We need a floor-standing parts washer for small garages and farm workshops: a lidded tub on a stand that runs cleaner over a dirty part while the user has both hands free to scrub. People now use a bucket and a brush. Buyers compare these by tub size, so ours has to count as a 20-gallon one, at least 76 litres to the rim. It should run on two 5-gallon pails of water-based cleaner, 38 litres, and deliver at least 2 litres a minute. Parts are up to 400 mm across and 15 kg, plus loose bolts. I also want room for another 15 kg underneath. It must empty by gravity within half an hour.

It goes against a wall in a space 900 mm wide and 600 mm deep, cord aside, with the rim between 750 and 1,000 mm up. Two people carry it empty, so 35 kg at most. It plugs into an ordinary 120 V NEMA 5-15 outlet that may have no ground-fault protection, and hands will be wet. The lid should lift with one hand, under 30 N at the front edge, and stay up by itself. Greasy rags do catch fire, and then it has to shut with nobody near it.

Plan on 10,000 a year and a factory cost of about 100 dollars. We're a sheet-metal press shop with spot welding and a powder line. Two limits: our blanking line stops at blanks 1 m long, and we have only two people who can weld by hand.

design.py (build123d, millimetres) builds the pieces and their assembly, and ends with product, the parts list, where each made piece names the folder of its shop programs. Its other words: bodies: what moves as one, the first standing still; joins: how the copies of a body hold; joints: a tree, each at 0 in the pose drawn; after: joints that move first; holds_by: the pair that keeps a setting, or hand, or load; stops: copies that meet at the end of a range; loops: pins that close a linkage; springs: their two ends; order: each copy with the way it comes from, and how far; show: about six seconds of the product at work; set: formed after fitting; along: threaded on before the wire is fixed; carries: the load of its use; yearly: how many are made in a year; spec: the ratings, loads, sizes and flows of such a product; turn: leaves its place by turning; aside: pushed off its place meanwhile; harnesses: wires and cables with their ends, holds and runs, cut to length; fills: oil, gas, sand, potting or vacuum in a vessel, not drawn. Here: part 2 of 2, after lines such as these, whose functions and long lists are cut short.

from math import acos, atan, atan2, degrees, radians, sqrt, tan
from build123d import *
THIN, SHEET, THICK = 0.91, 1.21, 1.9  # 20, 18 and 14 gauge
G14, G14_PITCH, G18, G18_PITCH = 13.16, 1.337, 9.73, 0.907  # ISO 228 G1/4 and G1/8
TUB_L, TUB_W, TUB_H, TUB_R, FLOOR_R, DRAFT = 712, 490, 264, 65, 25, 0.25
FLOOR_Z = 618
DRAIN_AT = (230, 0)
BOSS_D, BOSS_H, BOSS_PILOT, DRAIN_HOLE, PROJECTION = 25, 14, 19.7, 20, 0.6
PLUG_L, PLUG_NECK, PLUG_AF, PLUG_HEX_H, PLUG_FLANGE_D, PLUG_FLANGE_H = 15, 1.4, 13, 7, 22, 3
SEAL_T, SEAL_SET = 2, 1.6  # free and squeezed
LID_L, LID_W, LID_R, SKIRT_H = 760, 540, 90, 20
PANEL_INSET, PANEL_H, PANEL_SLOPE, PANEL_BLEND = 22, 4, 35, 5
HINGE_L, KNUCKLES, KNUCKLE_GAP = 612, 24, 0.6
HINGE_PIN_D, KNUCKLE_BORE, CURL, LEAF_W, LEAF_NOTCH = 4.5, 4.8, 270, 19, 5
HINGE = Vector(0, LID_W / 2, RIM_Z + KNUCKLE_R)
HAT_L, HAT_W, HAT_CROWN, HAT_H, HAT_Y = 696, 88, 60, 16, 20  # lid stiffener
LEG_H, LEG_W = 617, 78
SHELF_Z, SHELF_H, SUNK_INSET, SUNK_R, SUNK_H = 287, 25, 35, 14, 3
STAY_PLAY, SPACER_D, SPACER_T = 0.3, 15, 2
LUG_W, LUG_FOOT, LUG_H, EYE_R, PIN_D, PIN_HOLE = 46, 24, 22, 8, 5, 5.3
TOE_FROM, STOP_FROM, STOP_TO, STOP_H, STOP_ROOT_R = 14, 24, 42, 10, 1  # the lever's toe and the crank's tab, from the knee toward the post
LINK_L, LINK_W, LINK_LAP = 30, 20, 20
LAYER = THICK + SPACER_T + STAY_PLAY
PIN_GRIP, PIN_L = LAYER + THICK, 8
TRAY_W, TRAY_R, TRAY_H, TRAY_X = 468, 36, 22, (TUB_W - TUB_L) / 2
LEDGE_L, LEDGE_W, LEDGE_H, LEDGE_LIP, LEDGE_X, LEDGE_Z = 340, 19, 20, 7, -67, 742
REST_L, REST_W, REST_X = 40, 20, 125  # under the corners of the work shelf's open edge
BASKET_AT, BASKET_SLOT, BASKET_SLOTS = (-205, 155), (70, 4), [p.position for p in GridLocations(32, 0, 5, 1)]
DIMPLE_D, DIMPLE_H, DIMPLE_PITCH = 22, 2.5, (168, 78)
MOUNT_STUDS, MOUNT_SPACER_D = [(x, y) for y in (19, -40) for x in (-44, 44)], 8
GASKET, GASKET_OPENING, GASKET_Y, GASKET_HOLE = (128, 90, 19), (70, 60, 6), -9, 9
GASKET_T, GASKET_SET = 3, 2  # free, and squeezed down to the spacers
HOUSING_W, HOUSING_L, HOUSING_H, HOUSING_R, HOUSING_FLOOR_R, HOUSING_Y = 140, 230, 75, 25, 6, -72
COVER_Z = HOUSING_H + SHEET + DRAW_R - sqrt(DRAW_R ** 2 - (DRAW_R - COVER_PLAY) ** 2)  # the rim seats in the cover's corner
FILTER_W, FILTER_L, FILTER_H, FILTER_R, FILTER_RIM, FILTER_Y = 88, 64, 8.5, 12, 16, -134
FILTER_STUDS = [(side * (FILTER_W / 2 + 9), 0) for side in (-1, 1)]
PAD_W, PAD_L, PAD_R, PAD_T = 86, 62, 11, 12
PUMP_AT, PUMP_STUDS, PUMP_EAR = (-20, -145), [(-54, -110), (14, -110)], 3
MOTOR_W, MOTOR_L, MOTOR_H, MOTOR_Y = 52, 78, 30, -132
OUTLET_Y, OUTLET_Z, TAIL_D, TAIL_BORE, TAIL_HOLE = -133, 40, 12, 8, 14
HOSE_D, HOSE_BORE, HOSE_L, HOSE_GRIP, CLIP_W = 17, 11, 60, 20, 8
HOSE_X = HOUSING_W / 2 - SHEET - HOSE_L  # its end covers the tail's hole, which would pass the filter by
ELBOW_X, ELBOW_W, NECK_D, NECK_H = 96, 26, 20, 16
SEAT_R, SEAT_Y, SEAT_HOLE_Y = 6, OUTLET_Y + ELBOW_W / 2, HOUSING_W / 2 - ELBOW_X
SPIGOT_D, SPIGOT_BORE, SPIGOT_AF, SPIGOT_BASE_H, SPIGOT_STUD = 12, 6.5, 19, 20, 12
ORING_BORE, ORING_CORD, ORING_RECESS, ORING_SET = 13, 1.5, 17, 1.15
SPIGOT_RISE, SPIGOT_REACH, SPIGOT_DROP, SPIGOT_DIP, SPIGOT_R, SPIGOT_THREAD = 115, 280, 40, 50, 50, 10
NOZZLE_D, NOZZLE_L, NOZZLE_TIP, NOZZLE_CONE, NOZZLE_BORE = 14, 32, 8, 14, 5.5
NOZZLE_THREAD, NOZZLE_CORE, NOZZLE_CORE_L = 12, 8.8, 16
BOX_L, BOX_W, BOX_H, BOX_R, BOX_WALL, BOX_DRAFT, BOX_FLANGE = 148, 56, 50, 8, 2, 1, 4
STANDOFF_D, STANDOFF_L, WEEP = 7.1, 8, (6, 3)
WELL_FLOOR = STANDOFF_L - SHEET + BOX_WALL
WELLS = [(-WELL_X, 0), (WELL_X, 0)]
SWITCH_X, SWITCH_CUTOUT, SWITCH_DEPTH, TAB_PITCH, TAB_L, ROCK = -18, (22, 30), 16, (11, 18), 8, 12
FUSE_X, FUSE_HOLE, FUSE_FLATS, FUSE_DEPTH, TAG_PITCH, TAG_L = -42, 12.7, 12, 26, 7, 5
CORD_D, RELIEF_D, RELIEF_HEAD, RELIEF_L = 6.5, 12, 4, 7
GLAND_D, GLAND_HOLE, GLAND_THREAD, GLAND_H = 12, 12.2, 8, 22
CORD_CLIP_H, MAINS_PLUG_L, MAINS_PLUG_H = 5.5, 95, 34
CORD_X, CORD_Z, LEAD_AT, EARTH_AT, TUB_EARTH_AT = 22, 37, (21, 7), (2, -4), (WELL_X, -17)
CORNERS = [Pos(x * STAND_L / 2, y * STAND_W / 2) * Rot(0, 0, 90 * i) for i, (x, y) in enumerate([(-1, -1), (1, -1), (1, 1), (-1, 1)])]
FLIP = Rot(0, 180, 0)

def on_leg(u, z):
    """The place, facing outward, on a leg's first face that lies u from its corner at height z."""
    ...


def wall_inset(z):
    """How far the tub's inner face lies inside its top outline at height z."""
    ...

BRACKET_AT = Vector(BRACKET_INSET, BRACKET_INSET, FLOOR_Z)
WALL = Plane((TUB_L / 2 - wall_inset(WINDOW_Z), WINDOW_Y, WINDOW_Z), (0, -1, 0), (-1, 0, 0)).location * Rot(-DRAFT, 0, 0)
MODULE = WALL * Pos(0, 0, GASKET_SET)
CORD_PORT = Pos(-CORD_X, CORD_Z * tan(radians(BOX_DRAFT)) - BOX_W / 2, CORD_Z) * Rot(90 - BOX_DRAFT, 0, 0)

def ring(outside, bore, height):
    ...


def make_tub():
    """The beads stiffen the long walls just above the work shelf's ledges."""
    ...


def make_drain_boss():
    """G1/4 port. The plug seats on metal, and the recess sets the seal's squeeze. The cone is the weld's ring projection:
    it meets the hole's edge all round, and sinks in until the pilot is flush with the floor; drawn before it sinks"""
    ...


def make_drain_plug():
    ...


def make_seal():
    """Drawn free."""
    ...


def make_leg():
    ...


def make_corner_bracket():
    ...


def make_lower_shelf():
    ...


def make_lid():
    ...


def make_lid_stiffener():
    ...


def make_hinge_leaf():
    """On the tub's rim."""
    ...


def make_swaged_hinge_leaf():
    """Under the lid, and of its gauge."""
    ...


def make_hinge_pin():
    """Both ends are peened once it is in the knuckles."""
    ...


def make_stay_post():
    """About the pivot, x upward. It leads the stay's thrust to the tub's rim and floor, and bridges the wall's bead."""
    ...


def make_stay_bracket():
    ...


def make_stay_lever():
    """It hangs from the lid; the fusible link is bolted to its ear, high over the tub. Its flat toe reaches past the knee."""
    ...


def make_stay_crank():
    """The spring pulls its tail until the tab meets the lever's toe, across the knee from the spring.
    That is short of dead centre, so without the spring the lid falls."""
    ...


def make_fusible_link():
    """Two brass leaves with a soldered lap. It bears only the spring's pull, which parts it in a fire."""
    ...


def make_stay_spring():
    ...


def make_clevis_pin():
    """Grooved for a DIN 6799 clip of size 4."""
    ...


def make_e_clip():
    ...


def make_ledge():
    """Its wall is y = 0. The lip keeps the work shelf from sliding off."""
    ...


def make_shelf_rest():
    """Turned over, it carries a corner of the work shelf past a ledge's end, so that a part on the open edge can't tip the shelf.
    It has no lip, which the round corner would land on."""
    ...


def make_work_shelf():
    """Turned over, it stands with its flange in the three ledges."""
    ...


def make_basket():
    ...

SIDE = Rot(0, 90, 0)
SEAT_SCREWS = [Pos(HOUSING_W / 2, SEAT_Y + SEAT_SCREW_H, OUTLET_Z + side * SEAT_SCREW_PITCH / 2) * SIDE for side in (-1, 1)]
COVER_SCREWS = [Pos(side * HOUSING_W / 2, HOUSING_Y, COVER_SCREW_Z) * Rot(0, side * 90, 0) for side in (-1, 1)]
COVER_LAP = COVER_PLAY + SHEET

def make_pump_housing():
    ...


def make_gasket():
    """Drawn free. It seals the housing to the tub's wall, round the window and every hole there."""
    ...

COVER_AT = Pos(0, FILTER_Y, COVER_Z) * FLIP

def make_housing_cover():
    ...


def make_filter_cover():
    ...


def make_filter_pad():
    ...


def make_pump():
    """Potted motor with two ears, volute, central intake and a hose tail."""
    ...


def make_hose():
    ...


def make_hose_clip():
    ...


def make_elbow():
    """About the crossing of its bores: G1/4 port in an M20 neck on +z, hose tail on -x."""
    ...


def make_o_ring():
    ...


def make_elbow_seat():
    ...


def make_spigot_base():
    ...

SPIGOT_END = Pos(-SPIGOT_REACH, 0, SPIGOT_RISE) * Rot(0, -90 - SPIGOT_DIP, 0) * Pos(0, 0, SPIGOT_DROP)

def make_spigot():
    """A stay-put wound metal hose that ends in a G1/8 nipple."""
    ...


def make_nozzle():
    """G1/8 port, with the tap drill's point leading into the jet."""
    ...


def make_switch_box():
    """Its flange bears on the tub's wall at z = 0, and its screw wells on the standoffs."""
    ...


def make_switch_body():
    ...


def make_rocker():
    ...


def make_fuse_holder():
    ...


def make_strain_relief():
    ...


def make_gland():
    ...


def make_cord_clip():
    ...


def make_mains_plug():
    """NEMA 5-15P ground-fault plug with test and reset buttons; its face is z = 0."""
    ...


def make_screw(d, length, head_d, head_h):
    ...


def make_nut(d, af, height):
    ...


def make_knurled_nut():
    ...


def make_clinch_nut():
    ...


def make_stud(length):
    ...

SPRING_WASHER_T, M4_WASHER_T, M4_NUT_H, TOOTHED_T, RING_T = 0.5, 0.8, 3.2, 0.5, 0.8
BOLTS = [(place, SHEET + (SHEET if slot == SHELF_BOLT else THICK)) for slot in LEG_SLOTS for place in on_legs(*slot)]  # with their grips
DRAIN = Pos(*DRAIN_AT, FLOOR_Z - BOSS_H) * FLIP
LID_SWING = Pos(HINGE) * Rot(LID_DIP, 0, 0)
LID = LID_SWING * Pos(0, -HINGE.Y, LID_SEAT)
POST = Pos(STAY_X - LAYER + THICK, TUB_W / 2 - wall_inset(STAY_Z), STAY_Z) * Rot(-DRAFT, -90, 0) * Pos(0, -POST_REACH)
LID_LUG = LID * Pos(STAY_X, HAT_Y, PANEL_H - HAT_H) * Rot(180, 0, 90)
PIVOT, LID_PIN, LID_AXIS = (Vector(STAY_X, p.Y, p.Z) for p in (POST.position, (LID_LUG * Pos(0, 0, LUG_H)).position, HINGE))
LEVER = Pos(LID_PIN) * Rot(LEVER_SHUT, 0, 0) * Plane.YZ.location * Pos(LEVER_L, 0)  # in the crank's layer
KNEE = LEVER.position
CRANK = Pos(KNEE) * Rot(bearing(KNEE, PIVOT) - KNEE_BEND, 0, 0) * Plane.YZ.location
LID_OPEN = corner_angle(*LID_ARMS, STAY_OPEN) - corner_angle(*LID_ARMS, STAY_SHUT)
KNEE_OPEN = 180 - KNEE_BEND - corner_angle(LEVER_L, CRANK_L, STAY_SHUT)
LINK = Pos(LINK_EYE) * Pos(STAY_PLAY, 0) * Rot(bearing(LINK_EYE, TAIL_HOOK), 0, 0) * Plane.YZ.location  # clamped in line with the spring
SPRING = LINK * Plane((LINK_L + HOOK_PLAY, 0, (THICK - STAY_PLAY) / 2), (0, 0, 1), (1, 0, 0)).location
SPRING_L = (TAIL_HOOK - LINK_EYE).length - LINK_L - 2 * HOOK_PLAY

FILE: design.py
STAY_PINS = [Pos(PIVOT) * Pos(-LAYER, 0) * SIDE, Pos(KNEE) * SIDE, Pos(LID_PIN) * Pos(PIN_GRIP, 0) * SIDE * FLIP]

# Places inside the tub
LEDGES = [Pos(x, 0, LEDGE_Z) * Rot(0, 0, turn) * Pos(0, TUB_W / 2 - wall_inset(LEDGE_Z)) * Rot(-DRAFT, 0, 0)
          for x, turn in ((LEDGE_X, 0), (TRAY_X, 90), (LEDGE_X, 180))]
RESTS = [Pos(REST_X - LEDGE_X, 0) * place for place in LEDGES[::2]]  # in line with the rear and front ledges
TRAY_Z = LEDGE_Z + TRAY_H + 0.1  # the ledges rise with the walls' draft
HOSE = MODULE * Pos(HOSE_X, OUTLET_Y, OUTLET_Z) * SIDE
ELBOW = MODULE * Pos(ELBOW_X, OUTLET_Y, OUTLET_Z) * Rot(-90, 0, 0)
ELBOW_MOUTH = ELBOW * Pos(0, 0, ELBOW_W / 2 + NECK_H)
SPIGOT = ELBOW_MOUTH * Pos(0, 0, SPIGOT_BASE_H) * Rot(0, 0, 90)
NOZZLE = SPIGOT * SPIGOT_END
FILTER = MODULE * Pos(0, FILTER_Y, COVER_Z)
BOX = WALL * Pos(0, 0, -SHEET) * FLIP
SWITCH = BOX * Pos(-SWITCH_X, 0, BOX_H)
FUSE = BOX * Pos(-FUSE_X, 0, BOX_H)
EARTHS = [MODULE * Pos(*EARTH_AT) * FLIP, WALL * Pos(*TUB_EARTH_AT, -SHEET) * FLIP]  # on the housing and on the tub
EARTH_RINGS, RING_SEAT = (3, 1), TOOTHED_T + M4_NUT_H
CORD_RELIEF, GLAND = BOX * CORD_PORT, MODULE * Pos(*LEAD_AT, SHEET)
CORD_CLIPS = [WALL * Pos(10, -66, -SHEET) * FLIP * Rot(0, 0, 90), CORNERS[2] * on_leg(LEG_W / 2, 500)]
MAINS_PLUG = Pos(-40, 110, MAINS_PLUG_H / 2) * Rot(90, 90, 0)  # on the floor under the lower shelf

if __name__ == "__main__":
    leg, bracket, ledge, rest = make_leg(), make_corner_bracket(), make_ledge(), make_shelf_rest()
    m6_screw, m6_washer, m6_nut = make_screw(6, 12, 12, 4.6), ring(12, 6.4, SPRING_WASHER_T), make_nut(6, 10, 5.2)
    m4_screw, cover_screw, m4_nut, lock_nut = make_screw(4, 10, 8, 3.1), make_screw(4, 8, 8, 3.1), make_nut(4, 7, M4_NUT_H), make_nut(4, 7, 5)
    m4_washer, m4_spring, toothed = ring(9, 4.3, M4_WASHER_T), ring(9, 4.3, SPRING_WASHER_T), ring(8, 4.3, TOOTHED_T)
    pin, pin_washer, e_clip = make_clevis_pin(), ring(SPACER_D, PIN_HOLE, SPACER_T), make_e_clip()
    filter_stud, pump_stud, earth_stud = make_stud(10), make_stud(12), make_stud(15)
    clinch, hose_clip, cord_clip = make_clinch_nut(), make_hose_clip(), make_cord_clip()
    spacer, standoff, thumb_nut = ring(MOUNT_SPACER_D, 4.3, GASKET_SET), ring(STANDOFF_D, 4, STANDOFF_L), make_knurled_nut()
    assembly = Compound(children=[
        Pos(0, 0, FLOOR_Z) * make_tub(),  # Tub-1
        *[corner * Pos(BRACKET_AT) * bracket for corner in CORNERS],  # Corner bracket
        *[corner * leg for corner in CORNERS],  # Leg
        Pos(0, 0, SHELF_Z) * make_lower_shelf(),  # Lower shelf-1
        *[place * m6_screw for place, grip in BOLTS],  # Stand screw
        *[place * FLIP * Pos(0, 0, grip) * m6_washer for place, grip in BOLTS],  # Spring washer
        *[place * FLIP * Pos(0, 0, grip + SPRING_WASHER_T) * m6_nut for place, grip in BOLTS],  # Stand nut
        Pos(*DRAIN_AT, FLOOR_Z) * make_drain_boss(),  # Drain boss-1
        DRAIN * Pos(0, 0, -(SEAL_SET + SEAL_T) / 2) * make_seal(),  # Seal-1
        DRAIN * make_drain_plug(),  # Drain plug-1
        LID * make_lid(),  # Lid-1
        LID * Pos(0, HAT_Y, PANEL_H) * make_lid_stiffener(),  # Lid stiffener-1
        Pos(HINGE) * make_hinge_leaf(),  # Hinge leaf-1
        LID_SWING * FLIP * make_swaged_hinge_leaf(),  # Swaged hinge leaf-1
        Pos(HINGE) * make_hinge_pin(),  # Hinge pin-1
        POST * make_stay_post(),  # Stay post-1
        LID_LUG * make_stay_bracket(),  # Stay bracket-1
        CRANK * make_stay_crank(),  # Stay crank-1
        LEVER * Pos(0, 0, LAYER) * make_stay_lever(),  # Stay lever-1
        LINK * make_fusible_link(),  # Fusible link-1
        LINK * FLIP * make_screw(5, 14, 9.5, 3.7),  # Link screw-1
        LINK * Pos(0, 0, 2 * THICK + SPACER_T) * make_nut(5, 8, 6.2),  # Link nut-1
        SPRING * make_stay_spring(),  # Stay spring-1
        *[place * pin for place in STAY_PINS],  # Clevis pin
        *[place * Pos(0, 0, THICK) * pin_washer for place in (*STAY_PINS, LINK)],  # Pin washer
        *[place * Pos(0, 0, PIN_GRIP) * Rot(0, 0, 90) * e_clip for place in STAY_PINS],  # E-clip
        *[place * ledge for place in LEDGES],  # Ledge
        *[place * FLIP * rest for place in RESTS],  # Shelf rest
        Pos(TRAY_X, 0, TRAY_Z) * FLIP * make_work_shelf(),  # Work shelf-1
        Pos(*BASKET_AT, TRAY_Z + DIMPLE_H) * make_basket(),  # Basket-1
        MODULE * make_pump_housing(),  # Pump housing-1
        *[MODULE * Pos(*p, SHEET) * FLIP * pump_stud for p in MOUNT_STUDS],  # Mount stud
        WALL * Pos(0, GASKET_Y, (GASKET_SET - GASKET_T) / 2) * make_gasket(),  # Gasket-1
        *[WALL * Pos(*p) * spacer for p in MOUNT_STUDS],  # Mount spacer
        *[WALL * Pos(*p, -SHEET) * FLIP * m4_washer for p in MOUNT_STUDS],  # Mount washer
        *[WALL * Pos(*p, -SHEET - M4_WASHER_T) * FLIP * lock_nut for p in MOUNT_STUDS],  # Mount nut
        *[MODULE * place * FLIP * Pos(0, 0, SHEET) * clinch for place in COVER_SCREWS],  # Cover nut
        *[MODULE * Pos(*p) * pump_stud for p in PUMP_STUDS],  # Pump stud
        *[place * Pos(0, 0, -SHEET) * earth_stud for place in EARTHS],  # Earth stud
        *[place * toothed for place in EARTHS],  # Toothed washer
        *[place * Pos(0, 0, TOOTHED_T) * m4_nut for place in EARTHS],  # Earth nut
        *[place * Pos(0, 0, RING_SEAT + rings * RING_T) * lock_nut for place, rings in zip(EARTHS, EARTH_RINGS)],  # Earth lock nut
        MODULE * Pos(0, 0, SHEET) * make_pump(),  # Pump-1
        *[MODULE * Pos(*p, SHEET + PUMP_EAR) * m4_washer for p in PUMP_STUDS],  # Pump washer
        *[MODULE * Pos(*p, SHEET + PUMP_EAR + M4_WASHER_T) * lock_nut for p in PUMP_STUDS],  # Pump nut
        HOSE * make_hose(),  # Hose-1
        *[HOSE * Pos(0, 0, z) * hose_clip for z in (HOSE_GRIP / 2, HOSE_L - HOSE_GRIP / 2)],  # Hose clip
        ELBOW * make_elbow(),  # Elbow-1
        MODULE * Pos(HOUSING_W / 2, SEAT_Y, OUTLET_Z) * Rot(-90, 0, 90) * make_elbow_seat(),  # Elbow seat-1
        *[MODULE * place * Pos(0, 0, THICK) * m4_screw for place in SEAT_SCREWS],  # Seat screw
        *[MODULE * place * FLIP * Pos(0, 0, SHEET) * lock_nut for place in SEAT_SCREWS],  # Seat nut
        ELBOW * Pos(0, 0, ELBOW_W / 2 + THICK) * make_nut(NECK_D, 30, 10),  # Elbow nut-1
        ELBOW_MOUTH * Pos(0, 0, -ORING_SET / 2) * make_o_ring(),  # O-ring-1
        ELBOW_MOUTH * make_spigot_base(),  # Spigot base-1
        SPIGOT * make_spigot(),  # Spigot-1
        NOZZLE * make_nozzle(),  # Nozzle-1
        MODULE * COVER_AT * make_housing_cover(),  # Housing cover-1
        *[MODULE * place * Pos(0, 0, COVER_LAP) * m4_spring for place in COVER_SCREWS],  # Cover spring washer
        *[MODULE * place * Pos(0, 0, COVER_LAP + SPRING_WASHER_T) * cover_screw for place in COVER_SCREWS],  # Cover screw
        *[FILTER * Pos(*p, -SHEET) * filter_stud for p in FILTER_STUDS],  # Filter stud
        FILTER * Pos(0, 0, (FILTER_H - PAD_T) / 2) * make_filter_pad(),  # Filter pad-1
        FILTER * Pos(0, 0, FILTER_H + THIN) * FLIP * make_filter_cover(),  # Filter cover-1
        *[FILTER * Pos(*p, THIN) * m4_spring for p in FILTER_STUDS],  # Filter washer
        *[FILTER * Pos(*p, THIN + SPRING_WASHER_T) * thumb_nut for p in FILTER_STUDS],  # Filter nut
        *[BOX * Pos(*p, -SHEET) * standoff for p in WELLS],  # Box standoff
        BOX * make_switch_box(),  # Switch box-1
        *[BOX * Pos(*p, WELL_FLOOR) * m4_washer for p in WELLS],  # Box washer
        *[BOX * Pos(*p, WELL_FLOOR + M4_WASHER_T) * m4_spring for p in WELLS],  # Box spring washer
        *[BOX * Pos(*p, WELL_FLOOR + M4_WASHER_T + SPRING_WASHER_T) * m4_screw for p in WELLS],  # Box screw
        FUSE * make_fuse_holder(),  # Fuse holder-1
        SWITCH * make_switch_body(),  # Switch-1
        SWITCH * Rot(ROCK, 0, 0) * make_rocker(),  # Rocker-1
        CORD_RELIEF * make_strain_relief(),  # Cord relief-1
        GLAND * make_gland(),  # Lead gland-1
        GLAND * Pos(0, 0, -SHEET) * FLIP * make_nut(GLAND_D, 18, 6),  # Gland nut-1
        *[place * cord_clip for place in CORD_CLIPS],  # Cord clip
        MAINS_PLUG * make_mains_plug(),  # Mains plug-1
    ])

BLACK = "#0d0e0e gloss paint"


def at(place, x=0, y=0, z=0):
    return list((place * Pos(x, y, z)).position)


def way(place, x=0, y=0, z=1):
    return list((place * Pos(x, y, z)).position - place.position)


def copies(name, count):
    return [f"{name}-{i + 1}" for i in range(count)]


def put(names, direction, travel):
    return {"put": [names] if isinstance(names, str) else names, "from": direction, "travel": travel}


def made(folder, finish=BLACK, material="steel DC01"):
    return {"folder": folder, "material": material, "finish": finish}


def thread(male, d, pitch, start, end, place=Pos()):
    return {"male": male, "d": d, "pitch": pitch, "from": at(place, z=start), "to": at(place, z=end)}


def spade(pole, row):
    """The end of a wire on one of the switch's four 6.3 tabs."""
    return {"on": "Switch-1", "by": "spade 6.3", "out": way(SWITCH, z=-1),
            "at": at(SWITCH, pole * TAB_PITCH[0] / 2, row * TAB_PITCH[1] / 2, -SWITCH_DEPTH - TAB_L)}


def fuse_tag(side):
    return {"on": "Fuse holder-1", "by": "solder", "at": at(FUSE, 0, side * TAG_PITCH / 2, -FUSE_DEPTH - TAG_L), "out": way(FUSE, z=-1)}


def earth_ring(stud, layer, x, y):
    place = EARTHS[stud - 1]
    return {"on": f"Earth stud-{stud}", "by": "ring M4", "at": at(place, z=RING_SEAT + layer * RING_T),
            "out": way(place, x, y, 0), "row": way(place)}


def cores(live, neutral):
    return [(live, "1", "black", AMPS), (neutral, "2", "white", AMPS), ("PE", "3", "green-yellow", 0)]


def three_core(source, nets):
    """A cord from its source to where its jacket ends, and its cores from there to their terminals."""
    return {"cables": [{"kind": "3x0.75 oil-resistant cable", "d": CORD_D, "from": source, "to": "strip",
                        "cores": [[net, n, n, colour, amps] for net, n, colour, amps in nets]}],
            "wires": [[net, f"strip.{n}", f"{end}.1", f"0.75 mm2 {colour}", amps]
                      for (net, n, colour, amps), end in zip(nets, ("live", "neutral", "earth"))]}


AMPS, LITRES = 0.7, 38
UP, DOWN, LEFT, RIGHT, FRONT, BACK = [0, 0, 1], [0, 0, -1], [-1, 0, 0], [1, 0, 0], [0, -1, 0], [0, 1, 0]
INWARD, OUTWARD, UPWARD = way(MODULE), way(MODULE, z=-1), way(MODULE, 0, 1, 0)
LEAF_STOCK = f"weld-on piano hinge leaf with 1 inch knuckles of bore {KNUCKLE_BORE}, {HINGE_L} x {LEAF_W}"
SWITCH_UNIT = "illuminated rocker switch DPST 250 V 16 A, 22 x 30 snap-in"
SPIGOT_UNIT = "flexible metal spout 12 x 420 with G1/4 friction swivel and G1/8 nipple"
BOLTING = [[put(f"Stand screw-{i}", way(place), 20),
            *[{"put": [f"{name}-{i}"], "path": [way(place, z=-10), [0, 0, -50], [-place.position.X / 2, -place.position.Y / 2, 0]]}
              for name in ("Spring washer", "Stand nut")]] for i, (place, grip) in enumerate(BOLTS, 1)]
REAR_BOLTS = [i for i, (place, grip) in enumerate(BOLTS) if place.position.Y > 0 and place.position.Z > SHELF_Z]
WASHER_ON, CLIP_ON = ([put(name, FRONT, 20) for name in copies(piece, 3)] for piece in ("Pin washer", "E-clip"))
PIN_IN = [{"put": [name], "path": [way(place, z=-18), [0, 0, 150]]} for name, place in zip(copies("Clevis pin", 3), STAY_PINS)]

product = {
    "name": "20-gallon parts washer",
    "yearly": 10000,
    "pieces": {
        "Tub": made("tub"),
        "Corner bracket": made("corner_bracket"),
        "Leg": made("leg"),
        "Lower shelf": made("lower_shelf"),
        "Drain boss": {**made("drain_boss", material="mild steel S235"), "threads": [thread(False, G14, G14_PITCH, SEAL_SET - BOSS_H, SHEET - PROJECTION)]},
        "Drain plug": {"bought": f"flanged hexagon drain plug G1/4 x {PLUG_L}", "material": "cold-heading steel C10C", "finish": "zinc steel", "threads": [
            thread(True, G14, G14_PITCH, -PLUG_L, -PLUG_NECK)]},
        "Seal": made("seal", "black rubber", "rubber NBR"),
        "Lid": made("lid"),
        "Lid stiffener": made("lid_stiffener"),
        "Hinge leaf": {"bought": f"plain {LEAF_STOCK} x {THICK}", "material": "steel DC01", "finish": BLACK},  # both are powder coated after welding, bores masked
        "Swaged hinge leaf": {"bought": f"swaged {LEAF_STOCK} x {THIN}", "material": "steel DC01", "finish": BLACK},
        "Hinge pin": {**made("hinge_pin", "stainless steel", "stainless steel 304"), "set": True},
        "Stay post": made("stay_post"),
        "Stay bracket": made("stay_bracket"),
        "Stay lever": made("stay_lever", "zinc steel"),
        "Stay crank": made("stay_crank", "zinc steel"),
        "Stay spring": made("stay_spring", "stainless steel", "stainless steel 304"),
        "Ledge": made("ledge"),
        "Shelf rest": made("shelf_rest"),
        "Work shelf": made("work_shelf"),
        "Basket": made("basket"),
        "Pump housing": made("pump_housing"),
        "Housing cover": made("housing_cover"),
        "Filter cover": made("filter_cover"),
        "Filter pad": made("filter_pad", "white foam", "foam"),  # reticulated polyether, 30 pores an inch
        "Gasket": made("gasket", "black rubber", "foam"),  # closed-cell nitrile sponge
        "Hose": made("hose", "black rubber", "rubber NBR"),
        "Elbow seat": made("elbow_seat"),
        "Nozzle": {**made("nozzle", "chrome", "brass C360"), "threads": [thread(False, G18, G18_PITCH, 0, NOZZLE_THREAD)]},
        "Switch box": made("switch_box", "black plastic", "ABS V0"),
        "Stand screw": {"bought": "ISO7045 M6x12"},
        "Spring washer": {"bought": "DIN137 M6", "finish": "zinc steel"},
        "Stand nut": {"bought": "ISO4032 M6"},
        "Fusible link": {"bought": f"fusible link 74 C, 200 N in tension, eyes at {LINK_L}", "material": "brass C260", "finish": "brass"},
        "Clevis pin": {"bought": f"grooved clevis pin {PIN_D} x {PIN_L}", "material": "stainless steel 304", "finish": "stainless steel"},
        "Pin washer": {"bought": "thick washer DIN 7349 5.3 x 15 x 2", "material": "stainless steel 304", "finish": "stainless steel"},
        "E-clip": {"bought": "DIN6799 4", "finish": "stainless steel"},
        "Mount spacer": {"bought": "spacer ring 4.3 x 8 x 2", "material": "stainless steel 304", "finish": "stainless steel"},
        "O-ring": {"bought": f"ORING {ORING_BORE}x{ORING_CORD}", "material": "rubber NBR"},
        "Lead gland": {"bought": "GLAND M12"},  # IP68, with its own sealing face
        "Gland nut": {"bought": "ISO4035 M12x1.5", "finish": "brass"},
        **{name: {"bought": standard, "finish": "stainless steel"} for standard, names in {
            "CLINCH M4": ["Cover nut"], "STANDOFF M4x8": ["Box standoff"],
            "STUD M4x10": ["Filter stud"], "STUD M4x12": ["Pump stud", "Mount stud"], "STUD M4x15": ["Earth stud"],
            "ISO4032 M4": ["Earth nut"], "ISO10511 M4": ["Earth lock nut", "Pump nut", "Seat nut", "Mount nut"], "DIN466 M4": ["Filter nut"],
            "ISO7045 M4x10": ["Seat screw", "Box screw"], "ISO7045 M4x8": ["Cover screw"], "ISO7045 M5x14": ["Link screw"], "ISO7040 M5": ["Link nut"],
            "ISO7089 M4": ["Pump washer", "Mount washer", "Box washer"], "DIN137 M4": ["Cover spring washer", "Box spring washer", "Filter washer"],
        }.items() for name in names},
        "Toothed washer": {"bought": "toothed lock washer M4", "material": "stainless steel 304", "finish": "stainless steel"},
        "Pump": {"bought": "submersible pump 120 V 25 W, 12 l/min, 1.5 m head, thermally protected", "material": "PP", "finish": "black plastic", "grams": 550},
        "Hose clip": {"bought": "spring hose clip 17", "material": "stainless steel 304", "finish": "stainless steel"},
        "Elbow": {"bought": "bulkhead elbow G1/4 O-ring port x 12 hose tail", "material": "brass CW617N", "finish": "brass", "threads": [
            thread(*kind, ELBOW_W / 2 + NECK_H, ELBOW_W / 2) for kind in ((True, NECK_D, 1.5), (False, G14, G14_PITCH))]},
        "Elbow nut": {"bought": "ISO4035 M20x1.5", "finish": "brass"},
        "Spigot base": {"bought": SPIGOT_UNIT, "material": "brass C360", "finish": "chrome", "threads": [
            thread(True, G14, G14_PITCH, 0, -SPIGOT_STUD)]},
        "Spigot": {"bought": SPIGOT_UNIT, "material": "stainless steel 304", "finish": "chrome", "grams": 150, "threads": [
            thread(True, G18, G18_PITCH, 0, SPIGOT_THREAD, SPIGOT_END)]},
        "Switch": {"bought": SWITCH_UNIT, "material": "PA6 V0", "finish": "black plastic"},
        "Rocker": {"bought": SWITCH_UNIT, "material": "PC V0", "finish": "red plastic"},
        "Cord relief": {"bought": f"strain relief bushing 12 for 6.5 cord, {BOX_WALL} panel", "material": "PA6", "finish": "black plastic"},
        "Fuse holder": {"bought": "snap-in panel fuse holder 250 V with 5 x 20 fuse T 1 A", "material": "PA6 V0", "finish": "black plastic"},
        "Cord clip": {"bought": "self-adhesive cable clip 6.5", "material": "PA6", "finish": "black plastic"},
        "Mains plug": {"bought": "ground-fault mains plug NEMA 5-15P 125 V 15 A, trips at 5 mA", "material": "PC V0", "finish": "black plastic"},
    },
    "bodies": {
        "tub": ["Tub-1"],
        "lid": ["Lid-1", "Lid stiffener-1", "Swaged hinge leaf-1", "Stay bracket-1"],
        "crank": ["Stay crank-1", "Clevis pin-2", "Pin washer-2", "E-clip-2"],
        "lever": ["Stay lever-1", "Clevis pin-3", "Pin washer-3", "E-clip-3", "Fusible link-1", "Pin washer-4", "Link screw-1", "Link nut-1"],
        "spigot": ["Spigot-1", "Nozzle-1"],
        "rocker": ["Rocker-1"],
    },
    "joins": [
        *[[name, "Tub-1", "weld"] for name in (*copies("Corner bracket", 4), *copies("Ledge", 3), *copies("Shelf rest", 2), "Stay post-1", "Hinge leaf-1")],  # spot welds
        ["Stay bracket-1", "Lid stiffener-1", "weld"], ["Lid stiffener-1", "Lid-1", "weld"], ["Swaged hinge leaf-1", "Lid-1", "weld"],  # spot welds
        ["Drain boss-1", "Tub-1", "weld"],  # liquid-tight ring projection weld
        ["Hinge pin-1", "Hinge leaf-1", "stake"],
        *[[name, "Pump housing-1", "press"] for name in (*copies("Mount stud", 4), *copies("Cover nut", 2), *copies("Pump stud", 2), "Earth stud-1")],
        *[[name, "Housing cover-1", "press"] for name in copies("Filter stud", 2)],
        *[[name, "Tub-1", "press"] for name in ("Earth stud-2", *copies("Box standoff", 2))],  # all self-clinching
        ["Hose-1", "Pump-1", "press"], ["Hose-1", "Elbow-1", "press"],  # stretched by hand over the barbs
        *[[name, "Hose-1", "clamp"] for name in copies("Hose clip", 2)],
        *[[name, "Switch box-1", "snap"] for name in ("Switch-1", "Fuse holder-1", "Cord relief-1")],
        ["Cord clip-1", "Tub-1", "glue"], ["Cord clip-2", "Leg-3", "glue"],  # by their own adhesive pads
        *[["Work shelf-1", name, "rests"] for name in (*copies("Ledge", 3), *copies("Shelf rest", 2))], ["Basket-1", "Work shelf-1", "rests"],
    ],
    "joints": [
        {"name": "lid", "type": "hinge", "on": "tub", "moves": "lid", "at": list(HINGE), "axis": LEFT},
        {"name": "crank", "type": "hinge", "on": "tub", "moves": "crank", "at": list(PIVOT), "axis": RIGHT},
        # The knee's range bounds the lid. The spring lifts the lid the last of its way and holds it there; a pull on the lid's edge shuts it
        {"name": "knee", "type": "hinge", "on": "crank", "moves": "lever", "at": at(LEVER, z=LAYER), "axis": RIGHT, "range": [0, KNEE_OPEN]},
        {"name": "aim", "type": "ball", "on": "tub", "moves": "spigot", "at": at(SPIGOT), "axis": UPWARD, "after": {"lid": LID_OPEN},
         "range": {"turn": [-30, 25], "tilt": [-30, 8], "lean": [-22, 4]}, "holds_by": ["Spigot base-1", "Spigot-1"]},
        {"name": "switch", "type": "hinge", "on": "tub", "moves": "rocker", "at": at(SWITCH), "axis": way(SWITCH, -1, 0, 0),
         "range": [0, 2 * ROCK], "holds_by": ["Switch-1", "Rocker-1"]},
    ],
    "loops": [{"between": ["lever", "lid"], "at": at(STAY_PINS[2], z=THICK), "axis": RIGHT}],
    "stops": [{"joint": "knee", "at": 0, "between": ["Lid-1", "Tub-1"]},
              {"joint": "knee", "at": KNEE_OPEN, "between": ["Stay crank-1", "Stay lever-1"]}],
    "springs": [{"copy": "Stay spring-1", "from": ["lever", at(SPRING)], "to": ["crank", at(SPRING, z=SPRING_L)]}],
    "harnesses": [
        {"name": "Pump lead", "after": "Pump nut-2",
         "ends": {"pump": {"on": "Pump-1", "by": "lead", "at": at(MODULE, PUMP_AT[0], MOTOR_Y + MOTOR_L / 2, 20), "out": UPWARD},
                  "strip": {"by": "strip", "at": at(GLAND, z=-13), "along": OUTWARD},
                  "live": spade(1, 1), "neutral": spade(-1, 1), "earth": earth_ring(1, 1, 0.8, 0.6)},
         "holds": {"gland": {"by": "Lead gland-1", "at": at(GLAND, z=12), "along": OUTWARD}},
         "runs": [["pump", 160, at(MODULE, 10, -22, 56), "gland", 25, "strip"],
                  ["strip", 100, "live"], ["strip", 90, "neutral"],
                  ["strip", 105, at(WALL, 20, 16, -34), at(WALL, 2, 20, -30), at(WALL, -20, 18, -7), "earth"]],
         **three_core("pump", cores("L switched", "N switched"))},
        {"name": "Mains cord", "after": "Cord relief-1",
         "ends": {"plug": {"on": "Mains plug-1", "by": "mould", "at": at(MAINS_PLUG, z=-MAINS_PLUG_L), "out": way(MAINS_PLUG, z=-1)},
                  "strip": {"by": "strip", "at": at(CORD_RELIEF, z=-18), "along": way(CORD_RELIEF, z=-1)},
                  "live": fuse_tag(-1), "neutral": spade(-1, -1), "earth": earth_ring(1, 0, 0, 1)},
         "holds": {"relief": {"by": "Cord relief-1", "at": at(CORD_RELIEF, z=-1.5), "along": way(CORD_RELIEF, z=-1)},
                   **{name: {"by": clip, "at": at(place, z=CORD_CLIP_H), "along": way(place, 0, 1, 0)}
                      for name, clip, place in zip(("wall", "leg"), copies("Cord clip", 2), CORD_CLIPS)}},
         "runs": [["plug", 1220, [-220, 195, 4], [-130, 280, 4], [200, 280, 4], [290, 270, 70],
                   "leg", 390, [360, 215, 610], "wall", 185, [402, -38, 750], [430, -5, 756], "relief", 16.5, "strip"],
                  ["strip", 86, "live"], ["strip", 65, "neutral"], ["strip", 100, "earth"]],
         **three_core("plug", cores("L", "N"))},
        {"name": "Fuse lead", "after": "Fuse holder-1", "ends": {"fuse": fuse_tag(1), "switch": spade(1, -1)},
         "runs": [["fuse", 40, "switch"]], "wires": [["L fused", "fuse.1", "switch.1", "0.75 mm2 black", AMPS]]},
        {"name": "Tub earth", "after": "@pump module", "ends": {"housing": earth_ring(1, 2, -0.8, -0.6), "tub": earth_ring(2, 0, 1, 0)},
         "runs": [["housing", 40, "tub"]], "wires": [["PE", "housing.1", "tub.1", "0.75 mm2 green-yellow"]]},
    ],
    "order": [
        {"put": ["Tub-1"]},
        put(["Drain boss-1", *copies("Corner bracket", 4)], DOWN, 20),
        put("Stay post-1", FRONT, 40), *[put(name, way(place, 0, -1, 0), 40) for name, place in zip((*copies("Ledge", 3), *copies("Shelf rest", 2)), LEDGES + RESTS)],
        put("Hinge leaf-1", UP, 20),  # the weldment is then leak tested and coated
        put(["Earth stud-2", *copies("Box standoff", 2)], INWARD, 20), put("Toothed washer-2", OUTWARD, 20), put("Earth nut-2", OUTWARD, 20),
        *[put(f"Leg-{i + 1}", way(CORNERS[i], -1, -1, 0), 60) for i in (2, 3)],
        *[step for i in REAR_BOLTS for step in BOLTING[i]],
        put("Lower shelf-1", FRONT, 100),
        *[put(f"Leg-{i + 1}", way(CORNERS[i], -1, -1, 0), 60) for i in (0, 1)],
        *[step for i, steps in enumerate(BOLTING) if i not in REAR_BOLTS for step in steps],
        put("Seal-1", DOWN, 10), put("Drain plug-1", DOWN, 20),
        {"group": "pump module", "steps": [
            {"put": ["Pump housing-1"]},
            put([*copies("Mount stud", 4), "Earth stud-1"], INWARD, 90), put("Lead gland-1", INWARD, 90), put("Gland nut-1", OUTWARD, 20),
            put(copies("Pump stud", 2), OUTWARD, 20), put("Cover nut-1", FRONT, 10), put("Cover nut-2", BACK, 10),
            {"group": "pump", "steps": [{"put": ["Pump-1"]}, put("Hose-1", FRONT, 25), put(copies("Hose clip", 2), FRONT, 60)]},
            put("@pump", INWARD, 90), put(copies("Pump washer", 2), INWARD, 80), put(copies("Pump nut", 2), INWARD, 80),
            put("Elbow-1", FRONT, 40), put("Elbow seat-1", UPWARD, 20), put("Elbow nut-1", UPWARD, 45),
            put(copies("Seat screw", 2), FRONT, 20), put(copies("Seat nut", 2), BACK, 10),
            put("Toothed washer-1", OUTWARD, 20), put("Earth nut-1", OUTWARD, 20),
            {"group": "cover", "steps": [{"put": ["Housing cover-1"]}, put(copies("Filter stud", 2), OUTWARD, 25)]},
            put("@cover", INWARD, 20),
            *[put(f"Cover {name}-{i}", way(MODULE * place), 15) for i, place in enumerate(COVER_SCREWS, 1) for name in ("spring washer", "screw")],
            put("Filter pad-1", INWARD, 15), put("Filter cover-1", INWARD, 15),
            put(copies("Filter washer", 2), INWARD, 15), put(copies("Filter nut", 2), INWARD, 15),
            put("Gasket-1", OUTWARD, 20), put(copies("Mount spacer", 4), OUTWARD, 20)]},
        {"put": ["@pump module"], "path": [[-20, 0, 0], [0, 0, 280]]},
        put(copies("Mount washer", 4), OUTWARD, 20), put(copies("Mount nut", 4), OUTWARD, 20),
        {"group": "switch box", "steps": [{"put": ["Switch box-1"]}, put(["Switch-1", "Rocker-1"], OUTWARD, 30),
                                          put("Fuse holder-1", OUTWARD, 40), put("Cord relief-1", way(CORD_RELIEF), 15)]},
        put(copies("Earth lock nut", 2), OUTWARD, 40),
        put("@switch box", OUTWARD, 40), *[put(copies(f"Box {name}", 2), OUTWARD, 70) for name in ("washer", "spring washer", "screw")],
        put("Work shelf-1", UP, 150), put("Basket-1", UP, 130),
        put("O-ring-1", UPWARD, 180), put(["Spigot base-1", "Spigot-1"], UPWARD, 180),
        {"put": ["Nozzle-1"], "path": [way(NOZZLE, z=SPIGOT_THREAD + 3), [0, -30, 0], [0, 0, 120]]},
        {"group": "lever", "steps": [{"put": ["Stay lever-1"]}, *[put(name, LEFT, 20) for name in ("Pin washer-4", "Fusible link-1", "Link screw-1")],
                                     put("Link nut-1", RIGHT, 20)]},
        put("Stay crank-1", UP, 160), WASHER_ON[0], PIN_IN[0], CLIP_ON[0],
        {"put": ["@lever"], "path": [[STOP_H, 0, 0], [0, 0, 150]]}, WASHER_ON[1], PIN_IN[1], CLIP_ON[1],
        put("Stay spring-1", LEFT, 30), WASHER_ON[2], PIN_IN[2],
        {"group": "lid", "steps": [{"put": ["Lid stiffener-1"]}, put("Stay bracket-1", DOWN, 20), put("Lid-1", UP, 40), put("Swaged hinge leaf-1", DOWN, 30)]},
        {**put("@lid", UP, 60), "aside": {"Clevis pin-3": [4, 0, 0]}},
        CLIP_ON[2],
        put("Hinge pin-1", RIGHT, HINGE_L + 80),
        *[put(clip, way(place), 40) for clip, place in zip(copies("Cord clip", 2), CORD_CLIPS)],
        put("Mains plug-1", UP, 20),  # it comes fitted to its cord
    ],
    "show": [{"move": {"knee": KNEE_OPEN}, "seconds": 2}, {"move": {"aim.turn": 20}, "seconds": 0.8},
             {"move": {"switch": 2 * ROCK}, "seconds": 0.3}, {"light": True, "seconds": 0.4},
             {"move": {"aim.turn": -12}, "seconds": 1.4}, {"move": {"aim.turn": 0}, "seconds": 1}],
    "carries": [{"on": ["Work shelf-1"], "newtons": 200}, {"on": ["Lower shelf-1"], "newtons": 200}],
    "fills": [{"in": "Tub-1", "of": "water", "litres": LITRES}],
    "spec": {"size": [None, LID_W, 890], "grams": 27000 + 1000 * LITRES, "volts": 120, "watts": 25,  # mass with the fill
             "mates": [["Drain boss-1", "G1/4 port"], ["Drain plug-1", "G1/4 male"], ["Nozzle-1", "G1/8 port", at(NOZZLE), way(NOZZLE, z=-1)]],
             "flows": [{"of": "water", "bar": 0.15, "in": at(MODULE, *PUMP_AT, MOTOR_H + 26), "out": at(NOZZLE, z=NOZZLE_L - 2), "bore": 5}]},
}
